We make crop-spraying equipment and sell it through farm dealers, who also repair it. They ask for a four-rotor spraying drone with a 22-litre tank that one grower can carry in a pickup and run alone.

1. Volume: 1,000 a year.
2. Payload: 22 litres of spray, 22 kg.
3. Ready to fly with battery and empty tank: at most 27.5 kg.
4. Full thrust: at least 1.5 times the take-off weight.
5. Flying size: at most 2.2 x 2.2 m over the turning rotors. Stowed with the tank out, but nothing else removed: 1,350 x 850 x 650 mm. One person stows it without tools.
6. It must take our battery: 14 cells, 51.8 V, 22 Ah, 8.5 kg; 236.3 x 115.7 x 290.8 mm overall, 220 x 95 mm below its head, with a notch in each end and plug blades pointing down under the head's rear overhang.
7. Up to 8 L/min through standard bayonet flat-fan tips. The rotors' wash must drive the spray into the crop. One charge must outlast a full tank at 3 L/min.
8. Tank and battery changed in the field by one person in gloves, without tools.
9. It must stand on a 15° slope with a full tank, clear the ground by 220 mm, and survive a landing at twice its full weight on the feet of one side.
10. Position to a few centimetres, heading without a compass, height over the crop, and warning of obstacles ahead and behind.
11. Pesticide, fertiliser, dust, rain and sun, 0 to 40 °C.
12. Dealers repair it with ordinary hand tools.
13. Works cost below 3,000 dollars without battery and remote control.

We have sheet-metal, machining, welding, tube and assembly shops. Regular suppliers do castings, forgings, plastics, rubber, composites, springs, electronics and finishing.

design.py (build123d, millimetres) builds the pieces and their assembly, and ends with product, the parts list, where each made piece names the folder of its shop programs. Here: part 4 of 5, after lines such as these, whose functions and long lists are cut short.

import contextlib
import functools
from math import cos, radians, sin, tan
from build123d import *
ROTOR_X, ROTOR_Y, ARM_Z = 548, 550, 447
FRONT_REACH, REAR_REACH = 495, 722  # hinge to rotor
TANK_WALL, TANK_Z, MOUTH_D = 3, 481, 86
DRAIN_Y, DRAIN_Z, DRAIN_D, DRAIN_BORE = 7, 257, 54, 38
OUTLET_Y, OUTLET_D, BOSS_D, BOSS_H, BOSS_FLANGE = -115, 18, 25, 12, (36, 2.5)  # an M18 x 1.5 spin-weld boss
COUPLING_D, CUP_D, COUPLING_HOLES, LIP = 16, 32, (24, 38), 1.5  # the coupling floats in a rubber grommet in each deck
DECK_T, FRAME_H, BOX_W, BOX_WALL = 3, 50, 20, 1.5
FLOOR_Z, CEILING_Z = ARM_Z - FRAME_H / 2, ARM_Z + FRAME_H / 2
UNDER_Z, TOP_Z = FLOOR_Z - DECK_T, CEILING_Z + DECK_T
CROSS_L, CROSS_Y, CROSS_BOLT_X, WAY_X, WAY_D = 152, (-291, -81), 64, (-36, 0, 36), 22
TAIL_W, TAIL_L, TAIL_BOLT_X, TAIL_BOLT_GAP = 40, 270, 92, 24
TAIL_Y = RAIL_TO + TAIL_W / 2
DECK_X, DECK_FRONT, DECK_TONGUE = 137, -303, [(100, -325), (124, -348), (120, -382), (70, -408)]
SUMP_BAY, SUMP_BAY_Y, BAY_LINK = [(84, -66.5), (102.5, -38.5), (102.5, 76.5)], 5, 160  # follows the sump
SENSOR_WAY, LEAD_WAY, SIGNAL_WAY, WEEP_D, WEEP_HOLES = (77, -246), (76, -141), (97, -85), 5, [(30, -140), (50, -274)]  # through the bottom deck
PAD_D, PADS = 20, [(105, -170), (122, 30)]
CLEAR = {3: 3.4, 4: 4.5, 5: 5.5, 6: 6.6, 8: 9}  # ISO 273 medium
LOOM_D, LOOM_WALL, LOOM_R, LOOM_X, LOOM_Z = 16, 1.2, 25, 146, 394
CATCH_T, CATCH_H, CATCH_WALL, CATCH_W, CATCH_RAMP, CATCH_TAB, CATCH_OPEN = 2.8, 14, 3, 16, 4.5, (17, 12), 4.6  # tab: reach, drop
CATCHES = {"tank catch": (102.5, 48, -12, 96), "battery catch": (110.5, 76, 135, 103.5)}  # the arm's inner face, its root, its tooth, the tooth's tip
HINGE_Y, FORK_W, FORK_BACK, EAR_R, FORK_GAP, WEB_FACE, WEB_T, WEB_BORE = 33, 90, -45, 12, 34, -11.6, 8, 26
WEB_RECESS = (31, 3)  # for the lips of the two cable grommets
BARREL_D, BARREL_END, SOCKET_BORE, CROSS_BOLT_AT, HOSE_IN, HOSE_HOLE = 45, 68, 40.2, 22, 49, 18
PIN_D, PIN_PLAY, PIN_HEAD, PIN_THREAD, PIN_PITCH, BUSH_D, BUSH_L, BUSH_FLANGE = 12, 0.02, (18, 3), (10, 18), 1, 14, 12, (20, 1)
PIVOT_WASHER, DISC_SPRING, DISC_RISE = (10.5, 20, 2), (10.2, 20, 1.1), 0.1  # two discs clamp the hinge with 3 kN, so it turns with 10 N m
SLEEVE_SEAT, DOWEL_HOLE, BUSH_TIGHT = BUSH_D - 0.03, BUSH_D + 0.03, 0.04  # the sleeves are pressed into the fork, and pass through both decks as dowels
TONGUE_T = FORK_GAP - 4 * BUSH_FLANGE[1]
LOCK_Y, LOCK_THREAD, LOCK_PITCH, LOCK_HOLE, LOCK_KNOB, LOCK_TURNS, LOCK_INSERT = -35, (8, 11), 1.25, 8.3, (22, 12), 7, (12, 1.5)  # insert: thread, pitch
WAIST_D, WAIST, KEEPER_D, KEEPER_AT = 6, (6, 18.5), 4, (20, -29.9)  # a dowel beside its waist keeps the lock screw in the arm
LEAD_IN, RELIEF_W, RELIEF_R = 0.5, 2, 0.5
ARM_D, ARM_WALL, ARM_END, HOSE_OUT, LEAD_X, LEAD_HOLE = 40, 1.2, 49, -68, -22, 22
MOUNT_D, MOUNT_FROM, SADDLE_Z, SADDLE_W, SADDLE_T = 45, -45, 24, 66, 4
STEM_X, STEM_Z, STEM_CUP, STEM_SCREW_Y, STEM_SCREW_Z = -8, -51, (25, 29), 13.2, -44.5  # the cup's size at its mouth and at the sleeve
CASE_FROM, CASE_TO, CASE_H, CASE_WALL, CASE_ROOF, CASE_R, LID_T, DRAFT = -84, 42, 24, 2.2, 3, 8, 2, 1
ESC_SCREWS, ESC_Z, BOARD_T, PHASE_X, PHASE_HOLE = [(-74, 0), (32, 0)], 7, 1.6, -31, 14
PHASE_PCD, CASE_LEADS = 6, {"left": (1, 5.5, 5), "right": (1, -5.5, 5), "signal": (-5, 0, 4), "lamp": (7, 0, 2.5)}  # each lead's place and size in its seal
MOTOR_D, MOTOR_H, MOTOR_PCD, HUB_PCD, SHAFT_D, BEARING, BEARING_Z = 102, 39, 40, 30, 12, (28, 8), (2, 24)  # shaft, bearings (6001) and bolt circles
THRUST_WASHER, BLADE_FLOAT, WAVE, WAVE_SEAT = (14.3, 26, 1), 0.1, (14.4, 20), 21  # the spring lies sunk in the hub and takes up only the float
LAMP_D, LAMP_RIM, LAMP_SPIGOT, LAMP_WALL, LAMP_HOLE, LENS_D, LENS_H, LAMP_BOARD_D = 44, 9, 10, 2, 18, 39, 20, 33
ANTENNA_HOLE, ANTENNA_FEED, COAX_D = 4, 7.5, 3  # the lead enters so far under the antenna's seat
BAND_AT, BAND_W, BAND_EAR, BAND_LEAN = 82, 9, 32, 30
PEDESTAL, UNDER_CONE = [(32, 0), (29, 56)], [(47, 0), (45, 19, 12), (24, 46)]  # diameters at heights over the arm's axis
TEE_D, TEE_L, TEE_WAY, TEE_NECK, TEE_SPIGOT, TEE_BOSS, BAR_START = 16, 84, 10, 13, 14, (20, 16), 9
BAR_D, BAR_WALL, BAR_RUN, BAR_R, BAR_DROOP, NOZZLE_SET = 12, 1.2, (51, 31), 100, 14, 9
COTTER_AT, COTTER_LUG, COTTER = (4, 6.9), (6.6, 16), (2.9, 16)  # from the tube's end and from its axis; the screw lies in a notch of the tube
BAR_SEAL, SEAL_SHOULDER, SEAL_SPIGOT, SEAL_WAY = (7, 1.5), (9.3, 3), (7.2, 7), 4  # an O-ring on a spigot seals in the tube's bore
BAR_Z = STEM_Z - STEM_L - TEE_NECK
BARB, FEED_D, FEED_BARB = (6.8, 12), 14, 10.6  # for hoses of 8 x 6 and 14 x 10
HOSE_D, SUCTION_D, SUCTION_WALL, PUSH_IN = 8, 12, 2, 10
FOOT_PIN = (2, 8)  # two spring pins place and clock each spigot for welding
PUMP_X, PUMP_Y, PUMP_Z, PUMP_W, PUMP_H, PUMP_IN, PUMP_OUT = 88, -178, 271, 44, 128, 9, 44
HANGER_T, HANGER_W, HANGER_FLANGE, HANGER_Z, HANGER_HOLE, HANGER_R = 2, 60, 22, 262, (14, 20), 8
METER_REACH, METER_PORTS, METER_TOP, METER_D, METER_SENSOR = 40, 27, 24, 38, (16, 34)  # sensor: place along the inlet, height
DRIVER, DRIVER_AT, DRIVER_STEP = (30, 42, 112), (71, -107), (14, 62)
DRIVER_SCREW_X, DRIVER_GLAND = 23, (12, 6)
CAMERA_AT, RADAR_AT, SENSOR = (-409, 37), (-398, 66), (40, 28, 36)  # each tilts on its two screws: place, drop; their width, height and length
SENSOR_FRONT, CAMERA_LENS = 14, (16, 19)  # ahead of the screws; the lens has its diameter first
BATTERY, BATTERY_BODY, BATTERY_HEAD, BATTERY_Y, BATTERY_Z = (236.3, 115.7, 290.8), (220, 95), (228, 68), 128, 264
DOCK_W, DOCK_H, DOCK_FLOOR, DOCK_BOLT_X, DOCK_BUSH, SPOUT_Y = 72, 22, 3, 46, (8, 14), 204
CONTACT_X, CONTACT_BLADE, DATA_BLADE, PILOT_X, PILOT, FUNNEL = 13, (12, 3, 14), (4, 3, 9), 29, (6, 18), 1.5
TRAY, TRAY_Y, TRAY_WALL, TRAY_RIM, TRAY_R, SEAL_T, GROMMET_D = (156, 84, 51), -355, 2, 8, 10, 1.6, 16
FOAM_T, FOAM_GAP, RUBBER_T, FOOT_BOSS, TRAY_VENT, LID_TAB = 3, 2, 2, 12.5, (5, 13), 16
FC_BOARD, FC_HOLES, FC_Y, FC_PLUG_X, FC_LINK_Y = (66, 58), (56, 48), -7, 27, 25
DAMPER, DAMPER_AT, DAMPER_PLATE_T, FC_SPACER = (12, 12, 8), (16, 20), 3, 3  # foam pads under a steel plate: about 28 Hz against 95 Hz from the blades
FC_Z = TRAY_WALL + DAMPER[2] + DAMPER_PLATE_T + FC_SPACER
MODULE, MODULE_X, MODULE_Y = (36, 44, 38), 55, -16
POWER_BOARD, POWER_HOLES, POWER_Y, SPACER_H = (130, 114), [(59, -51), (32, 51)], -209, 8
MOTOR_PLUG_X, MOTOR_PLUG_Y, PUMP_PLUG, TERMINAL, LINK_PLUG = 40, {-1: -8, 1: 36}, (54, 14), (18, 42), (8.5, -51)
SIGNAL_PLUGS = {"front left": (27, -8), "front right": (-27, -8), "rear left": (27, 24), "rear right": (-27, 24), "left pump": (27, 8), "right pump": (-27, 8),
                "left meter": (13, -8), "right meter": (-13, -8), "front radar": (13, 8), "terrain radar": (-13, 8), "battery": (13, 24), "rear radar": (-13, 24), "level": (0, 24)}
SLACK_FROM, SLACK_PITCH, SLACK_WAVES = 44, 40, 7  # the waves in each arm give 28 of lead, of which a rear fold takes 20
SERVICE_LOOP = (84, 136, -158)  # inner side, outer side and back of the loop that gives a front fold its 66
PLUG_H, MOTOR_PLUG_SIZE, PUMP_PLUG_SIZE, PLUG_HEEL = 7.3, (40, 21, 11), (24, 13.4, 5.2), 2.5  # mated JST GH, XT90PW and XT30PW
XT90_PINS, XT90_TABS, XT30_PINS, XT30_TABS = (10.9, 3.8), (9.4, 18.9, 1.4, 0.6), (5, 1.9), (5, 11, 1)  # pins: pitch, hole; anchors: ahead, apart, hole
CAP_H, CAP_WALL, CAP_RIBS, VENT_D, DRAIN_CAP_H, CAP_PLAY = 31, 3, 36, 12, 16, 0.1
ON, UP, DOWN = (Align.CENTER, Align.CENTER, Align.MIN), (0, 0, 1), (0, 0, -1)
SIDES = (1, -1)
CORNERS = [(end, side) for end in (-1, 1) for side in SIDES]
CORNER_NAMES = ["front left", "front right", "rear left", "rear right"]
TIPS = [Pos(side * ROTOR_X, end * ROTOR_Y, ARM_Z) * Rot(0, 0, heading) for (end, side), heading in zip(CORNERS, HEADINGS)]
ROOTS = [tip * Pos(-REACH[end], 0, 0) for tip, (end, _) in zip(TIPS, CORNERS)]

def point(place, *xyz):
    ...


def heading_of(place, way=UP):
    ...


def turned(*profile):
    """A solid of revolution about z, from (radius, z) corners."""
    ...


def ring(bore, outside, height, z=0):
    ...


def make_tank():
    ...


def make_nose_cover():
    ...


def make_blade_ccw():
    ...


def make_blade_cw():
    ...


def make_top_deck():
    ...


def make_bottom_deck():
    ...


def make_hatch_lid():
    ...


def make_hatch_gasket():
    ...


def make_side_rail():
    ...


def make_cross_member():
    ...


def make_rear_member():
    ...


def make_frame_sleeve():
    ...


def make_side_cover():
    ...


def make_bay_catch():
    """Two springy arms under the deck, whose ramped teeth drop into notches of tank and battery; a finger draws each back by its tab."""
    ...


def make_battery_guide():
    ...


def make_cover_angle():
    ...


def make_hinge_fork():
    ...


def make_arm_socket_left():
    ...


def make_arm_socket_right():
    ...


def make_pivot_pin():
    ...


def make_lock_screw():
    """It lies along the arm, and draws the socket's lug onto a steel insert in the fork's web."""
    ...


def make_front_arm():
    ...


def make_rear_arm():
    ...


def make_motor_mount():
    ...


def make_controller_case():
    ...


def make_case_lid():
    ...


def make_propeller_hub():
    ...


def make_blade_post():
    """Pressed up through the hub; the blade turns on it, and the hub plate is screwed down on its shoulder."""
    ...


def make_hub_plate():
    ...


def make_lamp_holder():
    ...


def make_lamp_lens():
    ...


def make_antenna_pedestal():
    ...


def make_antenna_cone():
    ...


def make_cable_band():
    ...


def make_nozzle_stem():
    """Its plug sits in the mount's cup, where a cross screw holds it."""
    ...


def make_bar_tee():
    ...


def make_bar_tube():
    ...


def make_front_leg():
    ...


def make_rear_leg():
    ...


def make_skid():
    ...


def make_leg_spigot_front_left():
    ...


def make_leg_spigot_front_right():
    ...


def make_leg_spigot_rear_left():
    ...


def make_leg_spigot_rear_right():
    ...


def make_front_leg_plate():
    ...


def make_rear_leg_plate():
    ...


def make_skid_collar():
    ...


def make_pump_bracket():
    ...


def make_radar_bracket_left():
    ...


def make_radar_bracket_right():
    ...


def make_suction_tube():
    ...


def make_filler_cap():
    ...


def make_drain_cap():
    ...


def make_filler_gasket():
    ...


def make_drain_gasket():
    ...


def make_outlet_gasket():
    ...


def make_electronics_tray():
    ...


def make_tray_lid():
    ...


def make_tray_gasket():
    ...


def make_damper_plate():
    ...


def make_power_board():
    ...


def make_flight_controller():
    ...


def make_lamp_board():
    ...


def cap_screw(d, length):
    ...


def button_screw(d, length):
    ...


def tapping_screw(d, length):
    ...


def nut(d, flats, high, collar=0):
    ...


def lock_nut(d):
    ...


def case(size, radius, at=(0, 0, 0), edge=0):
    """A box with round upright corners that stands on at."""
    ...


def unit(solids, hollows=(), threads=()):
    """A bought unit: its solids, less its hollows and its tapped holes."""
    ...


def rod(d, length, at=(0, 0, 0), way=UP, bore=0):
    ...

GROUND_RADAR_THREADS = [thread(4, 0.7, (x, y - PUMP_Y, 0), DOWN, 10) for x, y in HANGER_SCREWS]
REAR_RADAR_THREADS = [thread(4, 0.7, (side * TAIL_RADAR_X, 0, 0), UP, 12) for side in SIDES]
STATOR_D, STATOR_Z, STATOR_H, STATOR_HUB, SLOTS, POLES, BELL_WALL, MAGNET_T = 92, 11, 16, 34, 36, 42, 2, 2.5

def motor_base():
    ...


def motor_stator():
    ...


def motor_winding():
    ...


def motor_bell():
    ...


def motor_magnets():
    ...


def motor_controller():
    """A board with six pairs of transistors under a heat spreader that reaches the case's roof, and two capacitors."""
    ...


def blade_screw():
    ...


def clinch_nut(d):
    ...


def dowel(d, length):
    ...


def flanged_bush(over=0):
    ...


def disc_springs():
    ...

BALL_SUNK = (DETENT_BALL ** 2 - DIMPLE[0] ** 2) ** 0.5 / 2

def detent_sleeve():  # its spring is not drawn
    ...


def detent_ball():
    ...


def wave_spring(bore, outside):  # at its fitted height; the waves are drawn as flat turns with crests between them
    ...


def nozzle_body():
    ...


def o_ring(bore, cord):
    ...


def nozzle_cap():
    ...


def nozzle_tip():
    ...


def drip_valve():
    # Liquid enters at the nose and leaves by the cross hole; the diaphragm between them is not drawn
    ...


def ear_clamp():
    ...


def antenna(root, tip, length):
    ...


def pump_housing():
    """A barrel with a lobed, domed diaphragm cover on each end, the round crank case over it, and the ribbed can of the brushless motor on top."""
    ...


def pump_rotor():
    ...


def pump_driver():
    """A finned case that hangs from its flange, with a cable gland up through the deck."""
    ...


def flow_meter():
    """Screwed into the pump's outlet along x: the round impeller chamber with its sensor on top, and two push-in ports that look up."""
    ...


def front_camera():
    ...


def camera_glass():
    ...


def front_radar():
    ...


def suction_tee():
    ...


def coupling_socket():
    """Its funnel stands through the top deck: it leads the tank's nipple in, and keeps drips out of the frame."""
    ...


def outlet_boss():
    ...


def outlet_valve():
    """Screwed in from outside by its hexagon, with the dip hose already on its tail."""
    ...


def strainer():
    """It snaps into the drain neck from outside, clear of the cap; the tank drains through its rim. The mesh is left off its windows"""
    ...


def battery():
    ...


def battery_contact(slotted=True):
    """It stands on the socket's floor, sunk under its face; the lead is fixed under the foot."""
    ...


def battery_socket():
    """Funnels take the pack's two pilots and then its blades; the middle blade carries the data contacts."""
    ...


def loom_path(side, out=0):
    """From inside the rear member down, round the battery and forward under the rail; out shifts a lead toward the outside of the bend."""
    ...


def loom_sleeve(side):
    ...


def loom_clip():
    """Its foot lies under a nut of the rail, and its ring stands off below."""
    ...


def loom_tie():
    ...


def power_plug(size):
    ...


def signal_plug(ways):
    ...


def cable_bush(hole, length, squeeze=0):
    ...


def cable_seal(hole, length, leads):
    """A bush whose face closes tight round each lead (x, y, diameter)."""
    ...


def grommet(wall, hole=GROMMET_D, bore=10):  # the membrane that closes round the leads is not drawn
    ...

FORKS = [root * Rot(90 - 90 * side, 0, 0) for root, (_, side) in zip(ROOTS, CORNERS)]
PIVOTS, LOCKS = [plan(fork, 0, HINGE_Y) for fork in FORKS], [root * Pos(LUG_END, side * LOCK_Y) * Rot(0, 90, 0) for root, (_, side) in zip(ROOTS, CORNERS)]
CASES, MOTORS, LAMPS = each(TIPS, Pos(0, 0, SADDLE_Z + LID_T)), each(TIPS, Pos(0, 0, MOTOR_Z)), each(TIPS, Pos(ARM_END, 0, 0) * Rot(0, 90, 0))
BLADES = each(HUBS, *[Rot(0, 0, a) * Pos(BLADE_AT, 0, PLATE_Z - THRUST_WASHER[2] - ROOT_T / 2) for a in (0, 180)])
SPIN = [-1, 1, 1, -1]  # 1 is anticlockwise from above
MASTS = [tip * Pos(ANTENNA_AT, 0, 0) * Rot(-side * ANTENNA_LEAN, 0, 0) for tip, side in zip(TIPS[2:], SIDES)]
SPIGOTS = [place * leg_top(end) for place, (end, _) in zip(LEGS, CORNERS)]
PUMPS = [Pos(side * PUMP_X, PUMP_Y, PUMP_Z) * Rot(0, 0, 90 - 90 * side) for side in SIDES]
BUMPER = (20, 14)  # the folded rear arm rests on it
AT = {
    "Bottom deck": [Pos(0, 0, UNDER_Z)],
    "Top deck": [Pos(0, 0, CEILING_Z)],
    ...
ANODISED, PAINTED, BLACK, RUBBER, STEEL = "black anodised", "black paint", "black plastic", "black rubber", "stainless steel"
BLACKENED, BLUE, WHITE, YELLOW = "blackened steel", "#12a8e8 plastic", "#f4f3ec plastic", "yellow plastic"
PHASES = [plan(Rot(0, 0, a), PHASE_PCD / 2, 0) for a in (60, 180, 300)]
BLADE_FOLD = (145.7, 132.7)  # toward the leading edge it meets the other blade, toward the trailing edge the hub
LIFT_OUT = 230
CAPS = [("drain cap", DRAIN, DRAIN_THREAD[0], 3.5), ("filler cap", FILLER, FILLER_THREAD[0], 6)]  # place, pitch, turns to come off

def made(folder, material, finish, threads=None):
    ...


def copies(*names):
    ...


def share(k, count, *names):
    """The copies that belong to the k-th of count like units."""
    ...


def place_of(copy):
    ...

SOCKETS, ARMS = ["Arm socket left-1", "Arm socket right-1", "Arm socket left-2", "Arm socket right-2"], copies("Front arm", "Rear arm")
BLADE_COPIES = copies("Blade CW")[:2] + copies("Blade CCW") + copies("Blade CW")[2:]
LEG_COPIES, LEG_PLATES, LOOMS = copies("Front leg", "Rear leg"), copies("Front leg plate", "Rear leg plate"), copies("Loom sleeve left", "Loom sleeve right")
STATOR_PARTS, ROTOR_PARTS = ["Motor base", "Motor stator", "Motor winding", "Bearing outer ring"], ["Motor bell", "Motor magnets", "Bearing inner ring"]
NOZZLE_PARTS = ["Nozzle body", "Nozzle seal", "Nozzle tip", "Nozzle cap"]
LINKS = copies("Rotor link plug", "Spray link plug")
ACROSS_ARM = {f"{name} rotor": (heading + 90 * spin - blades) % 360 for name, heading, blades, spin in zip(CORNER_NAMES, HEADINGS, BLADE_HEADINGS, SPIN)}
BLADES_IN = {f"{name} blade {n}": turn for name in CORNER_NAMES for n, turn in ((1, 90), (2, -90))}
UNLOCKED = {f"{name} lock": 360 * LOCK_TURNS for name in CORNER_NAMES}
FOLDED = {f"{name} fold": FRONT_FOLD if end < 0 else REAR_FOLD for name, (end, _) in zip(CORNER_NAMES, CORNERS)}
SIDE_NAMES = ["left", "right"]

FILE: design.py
def joints_and_stops():
    # Tank and battery drop in past their catches; one hand draws the catch back while the other lifts.
    joints = [{"name": "tank", "type": "slide", "on": "frame", "moves": "tank", "at": (0, SUMP_BAY_Y, ARM_Z), "axis": UP, "range": [0, LIFT_OUT], "loose": True, "after": {"tank catch": CATCH_OPEN}},
              {"name": "battery", "type": "slide", "on": "frame", "moves": "battery", "at": (0, BATTERY_Y, ARM_Z), "axis": UP, "range": [0, LIFT_OUT], "comes_out": True, "holds_by": "hand",
               "after": dict.fromkeys(CATCHES, CATCH_OPEN) | {"tank": LIFT_OUT}},
              *({"name": cap, "type": "screw", "on": "tank", "moves": cap, "at": at.position, "axis": heading_of(at), "pitch": pitch, "range": [0, 360 * turns], "comes_out": True}
                for cap, at, pitch, turns in CAPS)]
    stops = [{"joint": "tank", "at": 0, "between": ["Tank-1", "Tank pad-1"]}, {"joint": "battery", "at": 0, "between": ["Battery-1", "Top deck-1"]}]
    for k, (name, (end, side)) in enumerate(zip(CORNER_NAMES, CORNERS)):
        fold, lock, rotor, fork = f"{name} fold", f"{name} lock", f"{name} rotor", f"Hinge fork-{k + 1}"
        first = {j: v for j, v in (UNLOCKED | ACROSS_ARM | BLADES_IN | FOLDED).items() if j != fold and j.startswith((name, CORNER_NAMES[k % 2 + 2]))}
        along = heading_of(LOCKS[k])
        joints += [{"name": fold, "type": "hinge", "on": "frame", "moves": f"{name} arm", "at": (*PIVOTS[k], ARM_Z), "axis": (0, 0, side), "range": [0, FOLDED[fold]], "after": first,
                    "holds_by": [f"Lock screw-{k + 1}", SOCKETS[k]]},  # folded, it stays by the friction of the clamped pivot
                   {"name": lock, "type": "screw", "on": f"{name} arm", "moves": lock, "at": LOCKS[k].position, "axis": along, "pitch": LOCK_PITCH, "range": [0, UNLOCKED[lock]]},
                   {"name": f"{name} detent", "type": "slide", "on": f"{name} arm", "moves": f"{name} detent", "at": point(AT["Detent ball"][k], 0, 0, -BALL_SUNK), "axis": along, "range": [-1, 0]},
                   {"name": rotor, "type": "hinge", "on": f"{name} arm", "moves": rotor, "at": MOTORS[k].position, "axis": UP}]
        stops += [{"joint": fold, "at": 0, "between": [SOCKETS[k], f"Lock insert-{k + 1}"]}, {"joint": lock, "at": 0, "between": [f"Lock screw-{k + 1}", SOCKETS[k]]},
                  {"joint": lock, "at": UNLOCKED[lock], "between": share(k, 4, "Lock screw", "Lock keeper")},
                  {"joint": fold, "at": FOLDED[fold], "between": [SOCKETS[k], fork] if end < 0 else [ARMS[k], f"Arm bumper-{k - 1}"]}]
        for n in range(2):
            pivot, ends = f"{name} blade {n + 1}", [-BLADE_FOLD[1], BLADE_FOLD[0]]
            joints.append({"name": pivot, "type": "hinge", "on": rotor, "moves": pivot, "at": BLADES[2 * k + n].position, "axis": (0, 0, SPIN[k]), "range": ends,
                           "holds_by": [f"Blade washer-{4 * k + 2 * n + 2}", BLADE_COPIES[2 * k + n]]})  # the blade spring presses the blade up against the hub plate
            stops += [{"joint": pivot, "at": at, "between": [BLADE_COPIES[2 * k + n], met]} for at, met in zip(ends, (f"Propeller hub-{k + 1}", BLADE_COPIES[2 * k + 1 - n]))]
    joints += [{"name": f"{name} pump", "type": "hinge", "on": "frame", "moves": f"{name} pump", "at": point(pump, 0, 0, PUMP_H - 30), "axis": UP} for name, pump in zip(SIDE_NAMES, PUMPS)]
    followers = [{"joint": f"{name} detent", "between": share(k, 4, "Detent ball", "Lock screw"), "toward": 1} for k, name in enumerate(CORNER_NAMES)]
    limbs = []
    for (name, (face, root, tooth, tip)), way in zip(CATCHES.items(), (-1, 1)):
        near, far = sorted((root + way * LEAD_IN, tooth + way * CATCH_W))
        limbs.append({"name": name, "of": "Bay catch-1", "box": [(tip - 1, near, -CATCH_TAB[1] - 1), (DECK_X, far, CATCH_H + 1)],
                      "at": (face + CATCH_T / 2, root, UNDER_Z - CATCH_H / 2), "axis": (0, 0, -way), "range": [0, CATCH_OPEN]})
    return {"joints": joints, "stops": stops, "followers": followers, "limbs": limbs}


def joins():
    def all_to(how, parts, hosts):
        return [[part, hosts[k * len(hosts) // len(parts)], how] for k, part in enumerate(parts)]

    return [*all_to("weld", [f"Leg spigot {name}-1" for name in CORNER_NAMES], LEG_PLATES),  # TIG fillet all round
            *all_to("glue", ARMS, SOCKETS),  # epoxy
            # Each O-ring is squeezed between its spigot and the tube's bore.
            *all_to("press", copies("Bar seal"), copies("Bar tube")), *all_to("press", copies("Bar seal")[::2], copies("Bar tee")), *all_to("press", copies("Bar seal")[1::2], copies("Nozzle body")),
            ["Outlet boss-1", "Tank-1", "weld"],  # spun in
            *[join for name in ("Hinge bush", "Socket grommet", "Lock keeper") for join in all_to("press", copies(name), SOCKETS)],
            *all_to("glue", copies("Lock detent"), SOCKETS),  # retaining compound
            *all_to("press", copies("Fork sleeve"), copies("Hinge fork")), *all_to("press", copies("Fork grommet"), copies("Hinge fork")),
            *all_to("press", copies("Blade post"), copies("Propeller hub")), *all_to("press", copies("Spigot pin"), [f"Leg spigot {name}-1" for name in CORNER_NAMES]),
            *all_to("clamp", copies("Motor mount"), ARMS), *all_to("clamp", copies("Cable band"), ARMS[2:]), *all_to("press", copies("Hatch nut"), ["Top deck-1"]),
            *all_to("clamp", copies("Loom clip"), LOOMS), *all_to("tie", copies("Loom tie"), LOOMS),
            *all_to("glue", copies("Lamp holder"), ARMS), *all_to("glue", copies("Lamp board"), copies("Lamp holder")), *all_to("glue", copies("Lamp lens"), copies("Lamp holder")),
            *all_to("clamp", copies("Motor mount"), copies("Nozzle stem")), *all_to("clamp", copies("Ear clamp"), copies("Nozzle stem")), *all_to("press", copies("Bar tee"), copies("Nozzle stem")),
            *all_to("crimp", copies("Hose ferrule"), copies("Bar tee")),
            *all_to("clamp", copies("Antenna pedestal"), ARMS[2:]), *all_to("clamp", copies("Antenna cone"), ARMS[2:]), *all_to("press", copies("Skid collar"), LEG_COPIES),
            *all_to("press", copies("Clinch nut"), ["Bottom deck-1"]), *all_to("press", copies("Frame bush"), ["Cross member-1"]),
            *all_to("press", copies("Phase bush"), copies("Controller case")), *all_to("press", copies("Lead bush"), copies("Case lid")), *all_to("press", copies("Hose bush"), ARMS),
            *all_to("press", copies("Deck grommet"), ["Bottom deck-1"]), *all_to("press", copies("Tray grommet"), ["Electronics tray-1"]), ["Cap vent-1", "Filler cap-1", "press"],
            ["Coupling grommet-1", "Bottom deck-1", "press"], ["Funnel grommet-1", "Top deck-1", "press"],
            ["Tray vent-1", "Tray lid-1", "glue"], *all_to("glue", copies("Tank pad"), ["Top deck-1"]), *all_to("glue", copies("Arm bumper"), copies("Side rail")),
            *all_to("glue", copies("RTK receiver", "Radio", "Damper pad"), ["Electronics tray-1"]), *all_to("glue", copies("Damper pad"), ["Damper plate-1"]),
            *all_to("press", copies("Suction tube"), copies("Pump")), *all_to("press", copies("Suction tube"), ["Suction tee-1"]),
            # Only a connector's board half is soldered; its lead's half, drawn in the same block, comes off
            *all_to("solder", copies("Motor plug", "Pump plug", "Battery terminal", "Signal plug") + LINKS[::2], ["Power board-1"]),
            *all_to("solder", copies("Controller plug") + LINKS[1::2], ["Flight controller-1"]),
            *all_to("snap", copies("Filler gasket", "Drain gasket"), copies("Filler cap", "Drain cap")), ["Strainer-1", "Tank-1", "snap"]]


def cable(d, finish, *corners, bend=0):
    """A cable along straights between corners (body, point), bent round each as widely as five diameters, or as bend."""
    spots = [Vector(at) for _, at in corners]
    runs = [b - a for a, b in zip(spots, spots[1:])]
    ways = [run.normalized() for run in runs]
    bites = [0, *((bend or 5 * d) * tan(radians(a.get_angle(b) / 2)) for a, b in zip(ways, ways[1:])), 0]
    room = [min(1, 0.96 * run.length / max(a + b, 1)) for run, a, b in zip(runs, bites, bites[1:])]
    through = [[corners[0][0], spots[0], ways[0]]]
    for k in range(1, len(runs)):
        bite = max(bites[k] * min(room[k - 1], room[k]), 0.5)
        through += [[corners[k][0], spots[k] - ways[k - 1] * bite, ways[k - 1]], [corners[k][0], spots[k] + ways[k] * bite, ways[k]]]
    return {"d": d, "finish": finish, "through": through + [[corners[-1][0], spots[-1], ways[-1]]]}


def via(body, place, *points):
    return [(body, point(place, *p)) for p in points]


def slack(body, root, y, z, swing=14):
    crests = [(SLACK_FROM + SLACK_PITCH * (n + 0.5), y + swing * (-1) ** n, z) for n in range(SLACK_WAVES)]
    return via(body, root, (SLACK_FROM, y, z), *crests, (SLACK_FROM + SLACK_PITCH * SLACK_WAVES, y, z))


RED, GREY, HOSE = "red rubber", "grey rubber", "#e6e8dc plastic"
BOARD_Z = FLOOR_Z + SPACER_H + BOARD_T


def framed(*points, side=1):
    return [("frame", Vector(side * x, y, z)) for x, y, z in points]


def from_plug(name, z):
    """Up from a signal plug of the power board."""
    x, y = SIGNAL_PLUGS[name]
    return framed((x, POWER_Y + y, BOARD_Z + PLUG_H), (x, POWER_Y + y, z))

def arm_cables(k):
    name, (end, side), root, tip = CORNER_NAMES[k], CORNERS[k], ROOTS[k], TIPS[k]
    arm, esc_z, (inner, outer, back), out = f"{name} arm", SADDLE_Z + LID_T + ESC_Z, SERVICE_LOOP, []

    def through_arm(y, z, lead):
        x, across, _ = CASE_LEADS[lead]
        return [*via("frame", root, (-42, y, z)), *via(arm, root, (CROSS_BOLT_AT + 8, y, z)), *slack(arm, root, y, z), *via(arm, tip, (LEAD_X + x, across, z), (LEAD_X + x, across, esc_z))]

    for way, finish in zip(SIDES, (RUBBER, RED)):
        lane = side * way * XT90_PINS[0] / 2
        x, y, z = MOTOR_PLUG_X + MOTOR_PLUG_SIZE[0] - PLUG_HEEL, POWER_Y + MOTOR_PLUG_Y[end] + lane, BOARD_Z + MOTOR_PLUG_SIZE[2] / 2
        loop = [(outer - lane, y, z), (outer - lane, back - lane, 450), (inner + lane, back - lane, 454), (inner + lane, -226 + lane / 2, 452)] if end < 0 else [(96 - lane, y, z)]
        out.append(cable(5, finish, *framed((x, y, z), *loop, side=side), *through_arm(way * 5.5, 1, SIDE_NAMES[way < 0])))
    loop = [(outer - 12, POWER_Y + MOTOR_PLUG_Y[end], 464), (outer - 12, back, 464), (inner, back, 461), (inner, -222, 458)] if end < 0 else [(96, -160, 458)]
    out.append(cable(4, GREY, *from_plug(name, 461 - 4 * end), *framed(*loop, side=side), *through_arm(side * 4.5, 7, "signal")))
    x = LEAD_X + CASE_LEADS["lamp"][0]
    out.append(cable(2.5, RUBBER, *via(arm, tip, (x, 0, esc_z), (x, 0, 0), (ARM_END + LAMP_WALL, 0, 0))))
    out += [cable(4, f"{colour} rubber", *via(arm, CASES[k], (PHASE_X + x, y, ESC_Z + BOARD_T), (PHASE_X + x, y, CASE_H + STATOR_Z - 3)))
            for (x, y), colour in zip(PHASES, ("yellow", "blue", "orange"))]
    port = (PUMP_X + PUMP_W / 2 + METER_REACH, PUMP_Y + end * METER_PORTS)
    sag = [(HOSE_IN - 32, side * 10, -55), (HOSE_IN + 10, -side * 3, -10)] if end < 0 else [(HOSE_IN - 25, 0, -47), (HOSE_IN + 10, 0, -10)]
    out.append(cable(HOSE_D, HOSE, *framed((*port, PUMP_Z + PUMP_OUT + 8), (*port, 380 + end * 13), side=side), *via(arm, root, *sag),
                     *via(arm, tip, (HOSE_OUT - 8, 0, -10), (-47, 0, -42), (STEM_X, 0, -65), (STEM_X, 0, BAR_Z + TEE_NECK + TEE_SPIGOT + BARB[1]))))
    if end > 0:
        round_arm = lambda x, turn, r, y=0: (arm, point(root * Rot(side * turn, 0, 0), x, side * y, -r))
        for way, cone in zip(SIDES, (PEDESTAL, UNDER_CONE)):
            x, z, lane, r, feed = way * WAY_X[2], ARM_Z + side * 1.8, way * 1.6, (ARM_D + COAX_D) / 2 + 0.2, way * (cone[-1][1] - ANTENNA_FEED)
            down = (SIGNAL_WAY[0] + lane, SIGNAL_WAY[1] + 2)
            wrap = [round_arm(136, BAND_LEAN, r + 1, lane), round_arm(150, 80, 27), round_arm(165, 130, 30)] if way > 0 else []
            out.append(cable(COAX_D, RUBBER, *framed((x + way * 8, TRAY_Y + MODULE_Y + MODULE[1] / 2, z), (x, TRAY_Y + 30, z), (x, -268, z), (x, -236, z + 19)),
                             *framed((down[0], -160, 467), (*down, 465), (*down, 402), (150, -66 + lane, 387), side=side), *via(arm, root, (34, side * (14 + lane), -58)),
                             round_arm(BAND_AT - 10, BAND_LEAN, r, lane), round_arm(BAND_AT + 14, BAND_LEAN, r, lane), *wrap, *via(arm, MASTS[k - 2], (-36, 0, feed), (-3, 0, feed))))
    return out


def side_cables(side):
    name, own = SIDE_NAMES[side < 0], functools.partial(framed, side=side)
    (x, y), z, radar = (TERMINAL[0], POWER_Y + TERMINAL[1]), ARM_Z + 3, "front radar" if side > 0 else "terrain radar"
    out = [cable(8, RED if side > 0 else RUBBER, *own((CONTACT_X, SPOUT_Y + 2.2, TOP_Z + DOCK_FLOOR)), *framed(*loom_path(side, 2.2)[1:-1]),
                 *own((LOOM_X + 2, -55, 412), (LOOM_X, -90, 412), (126, LEAD_WAY[1], 392), (*LEAD_WAY, 392), (*LEAD_WAY, z), (x + 5, y + 2, z)), bend=LOOM_R + 1)]
    down = (SIGNAL_WAY[0], SIGNAL_WAY[1] - 2)
    tail = [(CONTACT_X, SPOUT_Y - 4.2, TOP_Z - 6)] if side > 0 else [(CONTACT_X, SPOUT_Y - 4.2, ARM_Z), (0, SPOUT_Y + 4, ARM_Z), (0, TAIL_Y + TAIL_W / 2, ARM_Z)]
    out.append(cable(3, GREY, *from_plug("battery" if side > 0 else "rear radar", 461), *own((88, -125, 461), (*down, 458), (*down, 396), (136, -90, 402), (LOOM_X - 4.2, -58, 413)),
                     *framed(*loom_path(side, -4.2)[-2:0:-1]), *own(*tail), bend=LOOM_R - 3))
    x, y, z, (gx, gy) = PUMP_PLUG[0] + PUMP_PLUG_SIZE[0] - PLUG_HEEL, POWER_Y + PUMP_PLUG[1], BOARD_Z + PUMP_PLUG_SIZE[2] / 2, DRIVER_AT
    gland, meter, (sx, sy) = UNDER_Z + DRIVER_GLAND[1], PUMP_X + PUMP_W / 2 + METER_SENSOR[0], SENSOR_WAY
    back = RADAR_AT[0] + SENSOR[2] - SENSOR_FRONT, UNDER_Z - RADAR_AT[1]
    beyond = ([(sx - 2, sy, 400), (0, -275, 398), (0, -325, 395), (0, -345, back[1]), (0, *back)] if side > 0
              else [(sx - 2, sy, 400), (56, -222, 392), (56, -188, 372), (56, -188, 300), (36, -188, 285), (36, -188, HANGER_Z)])
    return out + [cable(5, RUBBER, *own((x, y, z), (108, y, 428), (104, -148, 428), (97, -122, 446), (gx + 2, gy, 446), (gx + 2, gy, gland))),
                  cable(3, GREY, *from_plug(f"{name} pump", 453), *own((50, -175, 460), (gx - 3, gy, 460), (gx - 3, gy, gland))),
                  cable(6, RUBBER, *own((gx + 8, gy - DRIVER[1] / 2, 360), (PUMP_X - 4, PUMP_Y + 21, 360))),
                  cable(3, RUBBER, *from_plug(f"{name} meter", 453), *own((sx + 2, sy, 453), (sx + 2, sy, 385), (110, -222, 385), (meter, PUMP_Y, 372), (meter, PUMP_Y, PUMP_Z + PUMP_OUT + METER_SENSOR[1]))),
                  cable(3, RUBBER, *from_plug(radar, 457), *own((sx - 2, sy, 457), *beyond))]


def cables():
    out = [lead for k in range(len(CORNERS)) for lead in arm_cables(k)]
    (x, y), top, fc_y = LINK_PLUG, FLOOR_Z + FC_Z + BOARD_T + PLUG_H, TRAY_Y + FC_Y
    for side in SIDES:
        out += [*side_cables(side),
                cable(4, GREY, *framed((x, POWER_Y + y, BOARD_Z + PLUG_H), (x, POWER_Y + y, 454), (2.2, -300, ARM_Z), (2.2, -324, ARM_Z), (x, -354, top + 16),
                                       (x, fc_y - FC_LINK_Y, top + 16), (x, fc_y - FC_LINK_Y, top), side=side)),
                cable(4, GREY, *framed((FC_PLUG_X, fc_y, top), (FC_PLUG_X, fc_y, top + 10), (MODULE_X - MODULE[0] / 2, fc_y, top + 10), side=side))]
    (sx, sy), way, z = SENSOR_WAY, WAY_X[2] + 3, UNDER_Z - CAMERA_AT[1]
    out.append(cable(3, RUBBER, *framed((0, CAMERA_AT[0] + SENSOR[2] - SENSOR_FRONT, z), (0, -355, z), (30, -300, 402), (sx, sy - 3, 402), (sx, sy - 3, 440), (way + 14, sy - 16, ARM_Z - 2), (way, -270, ARM_Z),
                                        (way, TRAY_Y + 32, ARM_Z), (way + 11, TRAY_Y + MODULE_Y + MODULE[1] / 2, ARM_Z), side=-1)))
    return out + [cable(3, RUBBER, *from_plug("level", 452), *framed((0, OUTLET_Y - 13, 452))),
                  cable(FEED_D, HOSE, *framed((0, OUTLET_Y, FLOOR_Z - 24), (0, OUTLET_Y, 366), (0, PUMP_Y, 338), (0, PUMP_Y, PUMP_Z + PUMP_IN + 24))),
                  # The dip hose's bow is long enough to draw the strainer out of the drain neck.
                  cable(FEED_D, HOSE, *via("tank", Pos(), (0, DRAIN_Y, DRAIN_Z + 44), (0, DRAIN_Y, 600), (0, OUTLET_Y, 600), (0, OUTLET_Y, TANK_Z + BOSS_H + 8)))]


def put(parts, way=UP, travel=60):
    return {"put": [parts] if isinstance(parts, str) else parts, "from": way, "travel": travel}


def fit(parts, travel=25, way=UP):
    """Steps that bring each copy in along its own axis; those that come the same way share a step."""
    steps = {}
    for part in parts:
        steps.setdefault((part.rpartition("-")[0], *(round(v, 6) for v in heading_of(place_of(part), way))), []).append(part)
    return [put(alike, key[1:], travel) for key, alike in steps.items()]


def group(name, first, *steps):
    return {"group": name, "steps": [{"put": [first] if isinstance(first, str) else first}, *steps]}


def arm_steps(k):
    name, own, out = CORNER_NAMES[k], functools.partial(share, k, 4), heading_of(TIPS[k], (1, 0, 0))
    steps = [group(f"{name} lid", own("Case lid"), put(own("Lead bush"))),
             group(f"{name} drive", own("Controller case"), put(own(*STATOR_PARTS, *ROTOR_PARTS)), *fit(own("Motor screw", "Phase bush"), 40), put(own("Motor controller"), DOWN),
                   *fit(own("Controller screw")), put(f"@{name} lid", DOWN), *fit(own("Lid screw"))),
             *(group(f"{name} nozzle {n + 1}", share(2 * k + n, 8, *NOZZLE_PARTS), *fit([own("Bar seal")[2 * n + 1]])) for n in range(2)),
             group(f"{name} bar", own("Bar tee"), put(own("Drip valve"), DOWN), put(own("Hose ferrule")), *fit(own("Bar seal")[::2], 40), *fit(own("Bar tube"), 40, (1, 0, 0)),
                   *[put(f"@{name} nozzle {n + 1}", (way * cos(radians(BAR_DROOP)), 0, -sin(radians(BAR_DROOP)))) for n, way in enumerate(SIDES)], *fit(own("Bar screw")))]
    mast, band = [], []
    if k > 1:
        half, up = functools.partial(share, k - 2, 2), heading_of(MASTS[k - 2])
        band = [put(half("Cable band"), out, REAR_REACH), *fit(half("Band screw", "Band nut"))]
        for clamp, aerial, ring_nut, way in zip(half("Antenna pedestal", "Antenna cone"), half("RTK antenna", "Radio antenna"), half("Antenna nut"), SIDES):
            steps.append(group(f"{aerial} set", clamp, *fit([aerial, ring_nut], 60)))
            mast.append(put(f"@{aerial} set", up * way))
        mast += fit(half("Antenna screw", "Antenna lock nut"))
    return [*steps, group(f"{name} arm", SOCKETS[k], *fit(own("Hinge bush", "Socket grommet")), put(own("Lock detent", "Detent ball"), out), put(ARMS[k], out),
                          *fit(own("Socket bolt", "Socket nut"), 60), *band, put(own("Motor mount"), out, 140),
                          *fit(own("Hose bush", "Clocking screw", "Pinch screw")), put(f"@{name} drive"), *fit(own("Saddle screw"), 60),
                          put(own("Nozzle stem"), DOWN), *fit(own("Stem screw"), 40), put(own("Ear clamp"), DOWN), put(f"@{name} bar", DOWN),
                          *fit(own("Lamp holder", "Lamp board", "Lamp lens")), *mast),
            put(f"@{name} arm", heading_of(FORKS[k], (0.8, -0.6, 0))), *fit(own("Pivot pin"), 85), *fit(own("Pivot washer", "Pivot spring", "Pivot nut"), 22),
            *fit(own("Lock screw", "Lock keeper"), 55)]


def hoop_steps(k):
    steps = []
    for n in (k, k + 2):
        own = functools.partial(share, n, 4)
        steps += [put(f"@{CORNER_NAMES[n]} leg", (0, CORNERS[n][0], 0)), *fit(own("Skid bolt", "Skid nut"), 55)]
    return [group(f"{SIDE_NAMES[k]} hoop", share(k, 2, "Skid"), *steps), put(f"@{SIDE_NAMES[k]} hoop", DOWN)]


def order():
    # Machine screws that go into tapped metal get a medium threadlocker.
    steps = []
    for k, name in enumerate(CORNER_NAMES):
        own = functools.partial(share, k, 4)
        out = heading_of(ROOTS[k], (1, 0, 0))
        steps += [group(f"{name} fork", own("Hinge fork"), *({"put": [sleeve], "path": [(0, 0, -way * (BUSH_L + 1)), out * 30]} for sleeve, way in zip(own("Fork sleeve"), SIDES)),
                        *fit(own("Lock insert", "Fork grommet"), 40)),
                  group(f"{name} spigot", f"Leg spigot {name}-1", *fit(own("Spigot pin"))), group(f"{name} leg mount", LEG_PLATES[k], put(f"@{name} spigot", DOWN)),
                  group(f"{name} leg", LEG_COPIES[k], *fit(own("Skid collar"), 70, (-1, 0, 0)), put(f"@{name} leg mount", heading_of(SPIGOTS[k])), *fit(own("Leg screw"), 10))]
    fork_screws, angles, angle_screws, bracket_screws = copies("Fork screw"), copies("Cover angle"), copies("Angle screw"), copies("Bracket screw")
    frame_bolts, frame_nuts = copies("Frame bolt"), copies("Frame nut")
    steps += [{"put": ["Bottom deck-1"]}, *fit(copies("Clinch nut", "Deck grommet", "Coupling grommet", "Board spacer", "Coupling socket", "Bulkhead nut"), 30),
              put("Bay catch-1", DOWN), *fit(copies("Catch screw")),
              group("power board", "Power board-1", *fit(copies("Motor plug", "Pump plug", "Battery terminal", "Signal plug") + LINKS[::2])), put("@power board"), *fit(copies("Board screw", "Board nut")),
              *(put(f"@{name} fork") for name in CORNER_NAMES), put(copies("Cross member", "Side rail")), put("Rear member-1"), put(copies("Frame sleeve")),
              *fit(copies("Frame bush"), 23), *fit(fork_screws[6:]), group("top deck", "Top deck-1", *fit(copies("Hatch nut", "Funnel grommet"))), put("@top deck"), *fit(fork_screws[:6]),
              *fit(copies("Battery guide")), put(copies("Battery socket", "Battery contact", "Socket mount", "Socket sleeve")), put(copies("Tank pad")), put(angles), *fit(angle_screws + copies("Angle nut")),
              *fit(frame_bolts[2:] + copies("Rear bolt", "Corner bolt"), 100), put(copies("Loom clip"), DOWN), *fit(frame_nuts[2:]),
              *fit(copies("Arm bumper"), way=DOWN), *fit(copies("Rear radar", "Rear radar screw"), 55), *hoop_steps(0), *hoop_steps(1), *fit(copies("Leg plate screw", "Leg plate nut"), 20)]
    for k in range(4):
        steps += arm_steps(k)
    steps += [*fit(copies("Side cover")), *fit(copies("Side cover screw"), 12)]
    for k, side in enumerate(SIDES):
        own = functools.partial(share, k, 2)
        steps.append(group(f"{SIDE_NAMES[k]} pump", own("Pump", "Pump rotor"), *fit(own("Pump cover screw")), put(own("Flow meter"), (side, 0, 0)), put(own("Pump bracket"), (-side, 0, 0)), *fit(own("Pump screw"))))
        steps += [put(LOOMS[k], DOWN), {"put": own("Loom tie"), "in_place": "tied"}, put(own("Pump driver"), DOWN), *fit(own("Driver screw"))]
    steps += [group("pump set", "Suction tee-1", *fit(copies("Suction tube")), put("@left pump", (1, 0, 0)), put("@right pump", (-1, 0, 0))),
              put("@pump set", DOWN), *fit(bracket_screws[:4]), put("Terrain radar-1", DOWN), *({"put": [s], "path": [(0, 0, 14), (0, way * 60, 0)]} for s, way in zip(bracket_screws[4:], SIDES * 2)),
              group("flight controller", "Flight controller-1", *fit(copies("Controller plug") + LINKS[1::2])),
              group("tray", "Electronics tray-1", *fit(copies("Tray grommet")), *fit(copies("Damper pad", "Damper plate", "Tray board spacer"), 60), put("@flight controller"),
                    *fit(copies("Tray board screw", "RTK receiver", "Radio", "Tray gasket", "Tray lid", "Tray lid screw", "Tray vent"), 60)),
              put("@tray"), *fit(frame_bolts[:2], 100), *fit(frame_nuts[:2] + copies("Hatch gasket", "Hatch lid", "Hatch screw")),
              *fit(copies("Radar bracket left", "Radar bracket right"), 90), *fit(copies("Tray screw"), 90), put(copies("Front camera", "Camera glass"), DOWN), put("Front radar-1", DOWN),
              *fit(copies("Camera screw", "Front radar screw")),
              put("Nose cover-1", (0, -1, 0), 240), *fit(copies("Nose screw"), 12),
              *(group(f"{name} hub", share(k, 4, "Propeller hub"), put(share(k, 4, "Blade post"), DOWN)) for k, name in enumerate(CORNER_NAMES)), *(put(f"@{name} hub") for name in CORNER_NAMES),
              *fit(copies("Hub screw", "Blade spring")), put(copies("Blade washer")[::2]), put(BLADE_COPIES), put(copies("Blade washer")[1::2]), *fit(copies("Hub plate", "Blade screw")),
              put("Battery-1", UP, 260),
              group("drain cap", "Drain cap-1", put("Drain gasket-1")), group("filler cap", "Filler cap-1", *fit(["Cap vent-1"]), *fit(["Filler gasket-1"], 40, DOWN)),
              group("outlet", "Outlet valve-1", put("Outlet gasket-1")),
              group("tank", "Tank-1", put("Outlet boss-1", DOWN), put("@outlet", DOWN), put("Strainer-1", DOWN),
                    *({**put(f"@{cap}", heading_of(at)), "lead": pitch, "at": at.position} for cap, at, pitch, _ in CAPS)),
              put("@tank", UP, 340)]
    return steps


def show():
    running = {f"{name} rotor": spin * 2160 for name, spin in zip(CORNER_NAMES, SPIN)}
    return [{"move": running | {f"{name} pump": 2160 for name in SIDE_NAMES}, "light": True, "seconds": 3, "steady": True},
            {"move": {joint: turned_by + ACROSS_ARM[joint] for joint, turned_by in running.items()}, "seconds": 0.5}, {"move": BLADES_IN | UNLOCKED, "seconds": 0.6},
            {"move": FOLDED, "seconds": 1.2}, {"move": dict.fromkeys(FOLDED, 0), "seconds": 1}, {"move": dict.fromkeys(BLADES_IN | UNLOCKED, 0), "seconds": 0.6}]


def placed(name, shape):
    return [place * shape for place in AT[name]]


if __name__ == "__main__":
    assembly = Compound(children=[
        *placed("Bottom deck", make_bottom_deck()),  # Bottom deck
        *placed("Top deck", make_top_deck()),  # Top deck
        *placed("Side rail", make_side_rail()),  # Side rail
        *placed("Cross member", make_cross_member()),  # Cross member
        *placed("Rear member", make_rear_member()),  # Rear member
        *placed("Frame sleeve", make_frame_sleeve()),  # Frame sleeve
        *placed("Side cover", make_side_cover()),  # Side cover
        *placed("Hatch lid", make_hatch_lid()),  # Hatch lid
        *placed("Hatch gasket", make_hatch_gasket()),  # Hatch gasket
        *placed("Bay catch", make_bay_catch()),  # Bay catch
        *placed("Battery guide", make_battery_guide()),  # Battery guide
        *placed("Cover angle", make_cover_angle()),  # Cover angle
        *placed("Nose cover", make_nose_cover()),  # Nose cover
        *placed("Hinge fork", make_hinge_fork()),  # Hinge fork
        *placed("Pivot pin", make_pivot_pin()),  # Pivot pin
        *placed("Lock screw", make_lock_screw()),  # Lock screw
        *placed("Arm socket left", make_arm_socket_left()),  # Arm socket left
        *placed("Arm socket right", make_arm_socket_right()),  # Arm socket right
        *placed("Front arm", make_front_arm()),  # Front arm
        *placed("Rear arm", make_rear_arm()),  # Rear arm
        *placed("Motor mount", make_motor_mount()),  # Motor mount
        *placed("Case lid", make_case_lid()),  # Case lid
        *placed("Controller case", make_controller_case()),  # Controller case
        *placed("Propeller hub", make_propeller_hub()),  # Propeller hub
        *placed("Blade post", make_blade_post()),  # Blade post
        *placed("Blade CW", make_blade_cw()),  # Blade CW
        *placed("Blade CCW", make_blade_ccw()),  # Blade CCW
        *placed("Hub plate", make_hub_plate()),  # Hub plate
        *placed("Lamp holder", make_lamp_holder()),  # Lamp holder
        *placed("Lamp board", make_lamp_board()),  # Lamp board
        *placed("Lamp lens", make_lamp_lens()),  # Lamp lens
        *placed("Nozzle stem", make_nozzle_stem()),  # Nozzle stem
        *placed("Bar tee", make_bar_tee()),  # Bar tee
        *placed("Bar tube", make_bar_tube()),  # Bar tube
        *placed("Antenna pedestal", make_antenna_pedestal()),  # Antenna pedestal
        *placed("Antenna cone", make_antenna_cone()),  # Antenna cone
        *placed("Cable band", make_cable_band()),  # Cable band
        *placed("Front leg", make_front_leg()),  # Front leg
        *placed("Rear leg", make_rear_leg()),  # Rear leg
        *placed("Skid", make_skid()),  # Skid
        *placed("Skid collar", make_skid_collar()),  # Skid collar
        *placed("Leg spigot front left", make_leg_spigot_front_left()),  # Leg spigot front left
        *placed("Leg spigot front right", make_leg_spigot_front_right()),  # Leg spigot front right
        *placed("Leg spigot rear left", make_leg_spigot_rear_left()),  # Leg spigot rear left
        *placed("Leg spigot rear right", make_leg_spigot_rear_right()),  # Leg spigot rear right
        *placed("Front leg plate", make_front_leg_plate()),  # Front leg plate
        *placed("Rear leg plate", make_rear_leg_plate()),  # Rear leg plate
        *placed("Pump bracket", make_pump_bracket()),  # Pump bracket
        *placed("Radar bracket left", make_radar_bracket_left()),  # Radar bracket left
        *placed("Radar bracket right", make_radar_bracket_right()),  # Radar bracket right
        *placed("Suction tube", make_suction_tube()),  # Suction tube
        *placed("Power board", make_power_board()),  # Power board
        *placed("Flight controller", make_flight_controller()),  # Flight controller
        *placed("Electronics tray", make_electronics_tray()),  # Electronics tray
        *placed("Tray gasket", make_tray_gasket()),  # Tray gasket
        *placed("Tray lid", make_tray_lid()),  # Tray lid
        *placed("Damper plate", make_damper_plate()),  # Damper plate
        *placed("Tank", make_tank()),  # Tank
        *placed("Filler cap", make_filler_cap()),  # Filler cap
        *placed("Drain cap", make_drain_cap()),  # Drain cap
        *placed("Filler gasket", make_filler_gasket()),  # Filler gasket
        *placed("Drain gasket", make_drain_gasket()),  # Drain gasket
        *placed("Outlet gasket", make_outlet_gasket()),  # Outlet gasket
        *placed("Side cover screw", button_screw(3, 8)),  # Side cover screw
        *placed("Fork screw", button_screw(5, 10)),  # Fork screw
        *placed("Leg plate screw", button_screw(5, 16)),  # Leg plate screw
        *placed("Angle screw", button_screw(5, 16)),  # Angle screw
        *placed("Nose screw", button_screw(3, 8)),  # Nose screw
        *placed("Motor screw", button_screw(4, 10)),  # Motor screw
        *placed("Hub screw", button_screw(4, 10)),  # Hub screw
        *placed("Stem screw", button_screw(3, 30)),  # Stem screw
        *placed("Clocking screw", button_screw(4, 8)),  # Clocking screw
        *placed("Bracket screw", button_screw(4, 10)),  # Bracket screw
        *placed("Pump screw", button_screw(4, 10)),  # Pump screw
        *placed("Rear radar screw", button_screw(4, 10)),  # Rear radar screw
        *placed("Front radar screw", button_screw(3, 8)),  # Front radar screw
        *placed("Camera screw", button_screw(3, 8)),  # Camera screw
        *placed("Leg screw", button_screw(4, 6)),  # Leg screw
        *placed("Driver screw", button_screw(4, 10)),  # Driver screw
        *placed("Catch screw", button_screw(4, 20)),  # Catch screw
        *placed("Hatch screw", button_screw(3, 8)),  # Hatch screw
        *placed("Rear bolt", cap_screw(5, 70)),  # Rear bolt
        *placed("Frame bolt", cap_screw(5, 70)),  # Frame bolt
        *placed("Corner bolt", cap_screw(5, 75)),  # Corner bolt
        *placed("Socket bolt", cap_screw(4, 55)),  # Socket bolt
        *placed("Pinch screw", cap_screw(4, 20)),  # Pinch screw
        *placed("Antenna screw", cap_screw(3, 12)),  # Antenna screw
        *placed("Band screw", cap_screw(3, 14)),  # Band screw
        *placed("Skid bolt", cap_screw(4, 35)),  # Skid bolt
        *placed("Board screw", cap_screw(3, 20)),  # Board screw
        *placed("Saddle screw", cap_screw(4, 16)),  # Saddle screw
        *placed("Lid screw", button_screw(4, 10)),  # Lid screw
        *placed("Controller screw", button_screw(3, 8)),  # Controller screw
        *placed("Tray screw", tapping_screw(3.5, 13)),  # Tray screw
        *placed("Tray board screw", button_screw(3, 8)),  # Tray board screw
        *placed("Tray lid screw", tapping_screw(2.9, 16)),  # Tray lid screw
        *placed("Bar screw", tapping_screw(*COTTER)),  # Bar screw
        *placed("Bar seal", o_ring(*BAR_SEAL)),  # Bar seal
        *placed("Frame nut", lock_nut(5)),  # Frame nut
        *placed("Leg plate nut", lock_nut(5)),  # Leg plate nut
        *placed("Angle nut", lock_nut(5)),  # Angle nut
        *placed("Pivot nut", lock_nut(PIN_THREAD[0])),  # Pivot nut
        *placed("Socket nut", lock_nut(4)),  # Socket nut
        *placed("Antenna lock nut", lock_nut(3)),  # Antenna lock nut
        *placed("Band nut", lock_nut(3)),  # Band nut
        *placed("Skid nut", lock_nut(4)),  # Skid nut
        *placed("Board nut", lock_nut(3)),  # Board nut
        *placed("Pivot washer", ring(*PIVOT_WASHER)),  # Pivot washer
        *placed("Blade washer", ring(*THRUST_WASHER)),  # Blade washer
        *placed("Antenna nut", nut(6, 10, 3)),  # Antenna nut
        *placed("Bulkhead nut", nut(COUPLING_D, 24, 8)),  # Bulkhead nut
        *placed("Clinch nut", clinch_nut(4)),  # Clinch nut
        *placed("Hatch nut", clinch_nut(3)),  # Hatch nut
        *placed("Lock keeper", dowel(KEEPER_D, TONGUE_T)),  # Lock keeper
        *placed("Spigot pin", dowel(*FOOT_PIN)),  # Spigot pin
        *placed("Tank pad", turned((0, 0), (PAD_D / 2, 0), (0.42 * PAD_D, TOP_Z - TANK_Z), (0, TOP_Z - TANK_Z))),  # Tank pad
        *placed("Arm bumper", turned((0, 0), (BUMPER[0] / 2, 0), (0.42 * BUMPER[0], -BUMPER[1]), (0, -BUMPER[1]))),  # Arm bumper
        *placed("Hinge bush", flanged_bush(BUSH_TIGHT)),  # Hinge bush
        *placed("Fork sleeve", flanged_bush()),  # Fork sleeve
        *placed("Pivot spring", disc_springs()),  # Pivot spring
        *placed("Lock insert", ring(LOCK_THREAD[0], LOCK_INSERT[0], WEB_T)),  # Lock insert
        *placed("Lock detent", detent_sleeve()),  # Lock detent
        *placed("Detent ball", detent_ball()),  # Detent ball
        *placed("Motor controller", motor_controller()),  # Motor controller
        *placed("Motor base", motor_base()),  # Motor base
        *placed("Motor stator", motor_stator()),  # Motor stator
        *placed("Motor winding", motor_winding()),  # Motor winding
        *placed("Motor bell", motor_bell()),  # Motor bell
        *placed("Motor magnets", motor_magnets()),  # Motor magnets
        *placed("Bearing outer ring", ring(17.2, *BEARING)),  # Bearing outer ring
        *placed("Bearing inner ring", ring(SHAFT_D, 17.1, BEARING[1])),  # Bearing inner ring
        *placed("Blade screw", blade_screw()),  # Blade screw
        *placed("Blade spring", wave_spring(*WAVE)),  # Blade spring
        *placed("Hose ferrule", ring(BARB[0], HOSE_D + 2, BARB[1] - 2)),  # Hose ferrule
        *placed("Lead bush", cable_seal(LEAD_HOLE, 7.5, CASE_LEADS.values())),  # Lead bush
        *placed("Hose bush", cable_bush(HOSE_HOLE, 2)),  # Hose bush
        *placed("Ear clamp", ear_clamp()),  # Ear clamp
        *placed("Drip valve", drip_valve()),  # Drip valve
        *placed("Nozzle body", nozzle_body()),  # Nozzle body
        *placed("Nozzle seal", ring(7, 17, 2.4, -31.2)),  # Nozzle seal
        *placed("Nozzle tip", nozzle_tip()),  # Nozzle tip
        *placed("Nozzle cap", nozzle_cap()),  # Nozzle cap
        *placed("RTK antenna", antenna(22, 21, 40)),  # RTK antenna
        *placed("Radio antenna", antenna(11, 8, 104)),  # Radio antenna
        *placed("Pump", pump_housing()),  # Pump
        *placed("Pump rotor", pump_rotor()),  # Pump rotor
        *placed("Pump cover screw", button_screw(3, 6)),  # Pump cover screw
        *placed("Pump driver", pump_driver()),  # Pump driver
        *placed("Flow meter", flow_meter()),  # Flow meter
        *placed("Suction tee", suction_tee()),  # Suction tee
        *placed("Coupling socket", coupling_socket()),  # Coupling socket

        *placed("Terrain radar", unit([case((138, 66, 16), 8, (0, 0, -16), 2)], threads=GROUND_RADAR_THREADS)),  # Terrain radar
        *placed("Front radar", front_radar()),  # Front radar
        *placed("Front camera", front_camera()),  # Front camera
        *placed("Camera glass", camera_glass()),  # Camera glass
        *placed("Rear radar", unit([case((70, 78, 16), 8, edge=2)], threads=REAR_RADAR_THREADS)),  # Rear radar
        *placed("Battery", battery()),  # Battery
        *placed("Battery socket", battery_socket()),  # Battery socket
        *placed("Battery contact", battery_contact()),  # Battery contact
        *placed("Socket mount", ring(*DOCK_BUSH, DOCK_FLOOR)),  # Socket mount
        *placed("Socket sleeve", unit([ring(CLEAR[5], DOCK_BUSH[0], DOCK_FLOOR + 0.1), ring(CLEAR[5], DOCK_BUSH[1] + 3, 1, DOCK_FLOOR + 0.1)])),  # Socket sleeve
        *placed("Frame bush", cable_bush(WAY_D, BOX_W + 1)),  # Frame bush
        *placed("Fork grommet", cable_bush(WEB_BORE, WEB_T - WEB_RECESS[1] + 1)),  # Fork grommet
        *placed("Socket grommet", cable_bush(WEB_BORE, WEB_T - WEB_RECESS[1] + 1)),  # Socket grommet
        *placed("Phase bush", cable_seal(PHASE_HOLE, CASE_ROOF + 4, [(x, y, 4) for x, y in PHASES])),  # Phase bush
        *placed("Loom sleeve left", loom_sleeve(1)),  # Loom sleeve left
        *placed("Loom sleeve right", loom_sleeve(-1)),  # Loom sleeve right
        *placed("Loom clip", loom_clip()),  # Loom clip
        *placed("Loom tie", loom_tie()),  # Loom tie
        *placed("Board spacer", ring(3.2, 7, SPACER_H)),  # Board spacer
        *placed("Tray board spacer", ring(3.2, 6, FC_SPACER)),  # Tray board spacer
        *placed("Damper pad", case(DAMPER, 1)),  # Damper pad
        *placed("Tray vent", ring(0, TRAY_VENT[1], 0.4)),  # Tray vent
        *placed("Motor plug", power_plug(MOTOR_PLUG_SIZE)),  # Motor plug
        *placed("Pump plug", power_plug(PUMP_PLUG_SIZE)),  # Pump plug
        *placed("Battery terminal", unit([case((12, 12, 14), 1), rod(11, 23)])),  # Battery terminal
        *placed("Signal plug", signal_plug(4)),  # Signal plug
        *placed("Controller plug", signal_plug(4)),  # Controller plug
        *placed("Rotor link plug", signal_plug(8)),  # Rotor link plug
        *placed("Spray link plug", signal_plug(9)),  # Spray link plug
        *placed("Deck grommet", grommet(DECK_T)),  # Deck grommet
        *placed("Coupling grommet", grommet(DECK_T, COUPLING_HOLES[0], COUPLING_D)),  # Coupling grommet
        *placed("Funnel grommet", grommet(DECK_T, COUPLING_HOLES[1], CUP_D)),  # Funnel grommet
        *placed("Tray grommet", grommet(TRAY_WALL)),  # Tray grommet
        *placed("RTK receiver", case(MODULE, 6, edge=1.5)),  # RTK receiver
        *placed("Radio", case(MODULE, 6, edge=1.5)),  # Radio
        *placed("Cap vent", turned((1.5, -2), (5.6, -2), (6.5, 0), (6, 0), (6, CAP_WALL), (9, CAP_WALL), (8, CAP_WALL + 2.5), (1.5, CAP_WALL + 2.5))),  # Cap vent
        *placed("Strainer", strainer()),  # Strainer
        *placed("Outlet boss", outlet_boss()),  # Outlet boss
        *placed("Outlet valve", outlet_valve()),  # Outlet valve
    ])

    product = {
        "name": "Four-rotor crop spraying drone, 22 litres",
        "yearly": 1000,
        "pieces": {
            "Bottom deck": made("bottom_deck", "aluminium 6061-T6", ANODISED),
            "Top deck": made("top_deck", "aluminium 6061-T6", ANODISED),
            "Side rail": made("side_rail", "aluminium 6061-T6", ANODISED),
            "Cross member": made("cross_member", "aluminium 6061-T6", ANODISED),
            "Rear member": made("rear_member", "aluminium 6061-T6", ANODISED),
            "Frame sleeve": made("frame_sleeve", "aluminium 6061-T6", ANODISED),
            "Side cover": made("side_cover", "aluminium 5052-H32", ANODISED),
            "Hatch lid": made("hatch_lid", "aluminium 5052-H32", ANODISED),
            "Hatch gasket": made("hatch_gasket", "foam", RUBBER),
            "Bay catch": made("bay_catch", "acetal (POM)", BLACK),
            "Battery guide": made("battery_guide", "PA6-GF30", BLACK),
            "Cover angle": made("cover_angle", "aluminium 6061-T6", ANODISED),
            "Nose cover": made("nose_cover", "ASA", BLUE),
            "Hinge fork": made("hinge_fork", "aluminium 6061-T6", ANODISED),
            "Pivot pin": made("pivot_pin", "stainless steel 420", STEEL),
            "Lock screw": made("lock_screw", "stainless steel 303", BLACKENED),
            "Arm socket left": made("arm_socket_left", "aluminium 6061-T6", ANODISED),
            "Arm socket right": made("arm_socket_right", "aluminium 6061-T6", ANODISED),
            "Front arm": made("front_arm", "aluminium 7075-T6", ANODISED),
            "Rear arm": made("rear_arm", "aluminium 7075-T6", ANODISED),
            "Motor mount": made("motor_mount", "aluminium A380", PAINTED),
            "Case lid": made("case_lid", "aluminium 5052-H32", ANODISED),
            "Controller case": made("controller_case", "aluminium A380", PAINTED),
            "Propeller hub": made("propeller_hub", "aluminium 6061-T6", ANODISED),
            "Blade post": made("blade_post", "stainless steel 303", STEEL),
            "Blade CW": made("blade_cw", "PPS-GF40", BLACK),
            "Blade CCW": made("blade_ccw", "PPS-GF40", BLACK),
            "Hub plate": made("hub_plate", "aluminium 6061-T6", ANODISED),
            "Lamp holder": made("lamp_holder", "PC", BLACK),
            "Lamp board": made("lamp_board", "FR4", "green plastic"),
            "Lamp lens": made("lamp_lens", "PC", "#35e07a plastic"),
            "Nozzle stem": made("nozzle_stem", "rubber EPDM", RUBBER),
            "Bar tee": made("bar_tee", "PA6-GF30", BLACK),
            "Bar tube": made("bar_tube", "stainless steel 316", PAINTED),
            "Antenna pedestal": made("antenna_pedestal", "PA6-GF30", BLACK),
            "Antenna cone": made("antenna_cone", "PA6-GF30", BLACK),
            "Cable band": made("cable_band", "PA6-GF30", BLACK),
            "Front leg": made("front_leg", "aluminium 6061-T6", PAINTED),
            "Rear leg": made("rear_leg", "aluminium 6061-T6", PAINTED),
            "Skid": made("skid", "aluminium 6061-T6", PAINTED),
            "Skid collar": made("skid_collar", "rubber EPDM", RUBBER),
            "Leg spigot front left": made("leg_spigot_front_left", "aluminium 6061-T6", PAINTED),
            "Leg spigot front right": made("leg_spigot_front_right", "aluminium 6061-T6", PAINTED),
            "Leg spigot rear left": made("leg_spigot_rear_left", "aluminium 6061-T6", PAINTED),
            "Leg spigot rear right": made("leg_spigot_rear_right", "aluminium 6061-T6", PAINTED),
            "Front leg plate": made("front_leg_plate", "aluminium 6061-T6", PAINTED),
            "Rear leg plate": made("rear_leg_plate", "aluminium 6061-T6", PAINTED),
            "Pump bracket": made("pump_bracket", "aluminium 5052-H32", ANODISED),
            "Radar bracket left": made("radar_bracket_left", "aluminium 5052-H32", ANODISED),
            "Radar bracket right": made("radar_bracket_right", "aluminium 5052-H32", ANODISED),
            "Suction tube": made("suction_tube", "HDPE", WHITE),
            "Power board": made("power_board", "FR4", "green plastic"),
            "Flight controller": made("flight_controller", "FR4", "green plastic"),
            "Electronics tray": made("electronics_tray", "PA6-GF30", BLACK),
            "Tray gasket": made("tray_gasket", "foam", RUBBER),
            "Tray lid": made("tray_lid", "aluminium 5052-H32", ANODISED),
            "Damper plate": made("damper_plate", "mild steel S235", "zinc steel"),
            "Tank": made("tank", "HDPE", WHITE),
            "Filler cap": made("filler_cap", "PP", WHITE),
            "Drain cap": made("drain_cap", "PP", "#d8cdb0 plastic"),
            "Filler gasket": made("filler_gasket", "rubber EPDM", RUBBER),
            "Drain gasket": made("drain_gasket", "rubber EPDM", RUBBER),
            "Outlet gasket": made("outlet_gasket", "rubber EPDM", RUBBER),
            "Side cover screw": {"bought": "ISO7380 M3x8", "finish": STEEL},
            "Fork screw": {"bought": "ISO7380 M5x10", "finish": STEEL},
            "Leg plate screw": {"bought": "ISO7380 M5x16", "finish": STEEL},
            "Angle screw": {"bought": "ISO7380 M5x16", "finish": STEEL},
            "Nose screw": {"bought": "ISO7380 M3x8", "finish": STEEL},
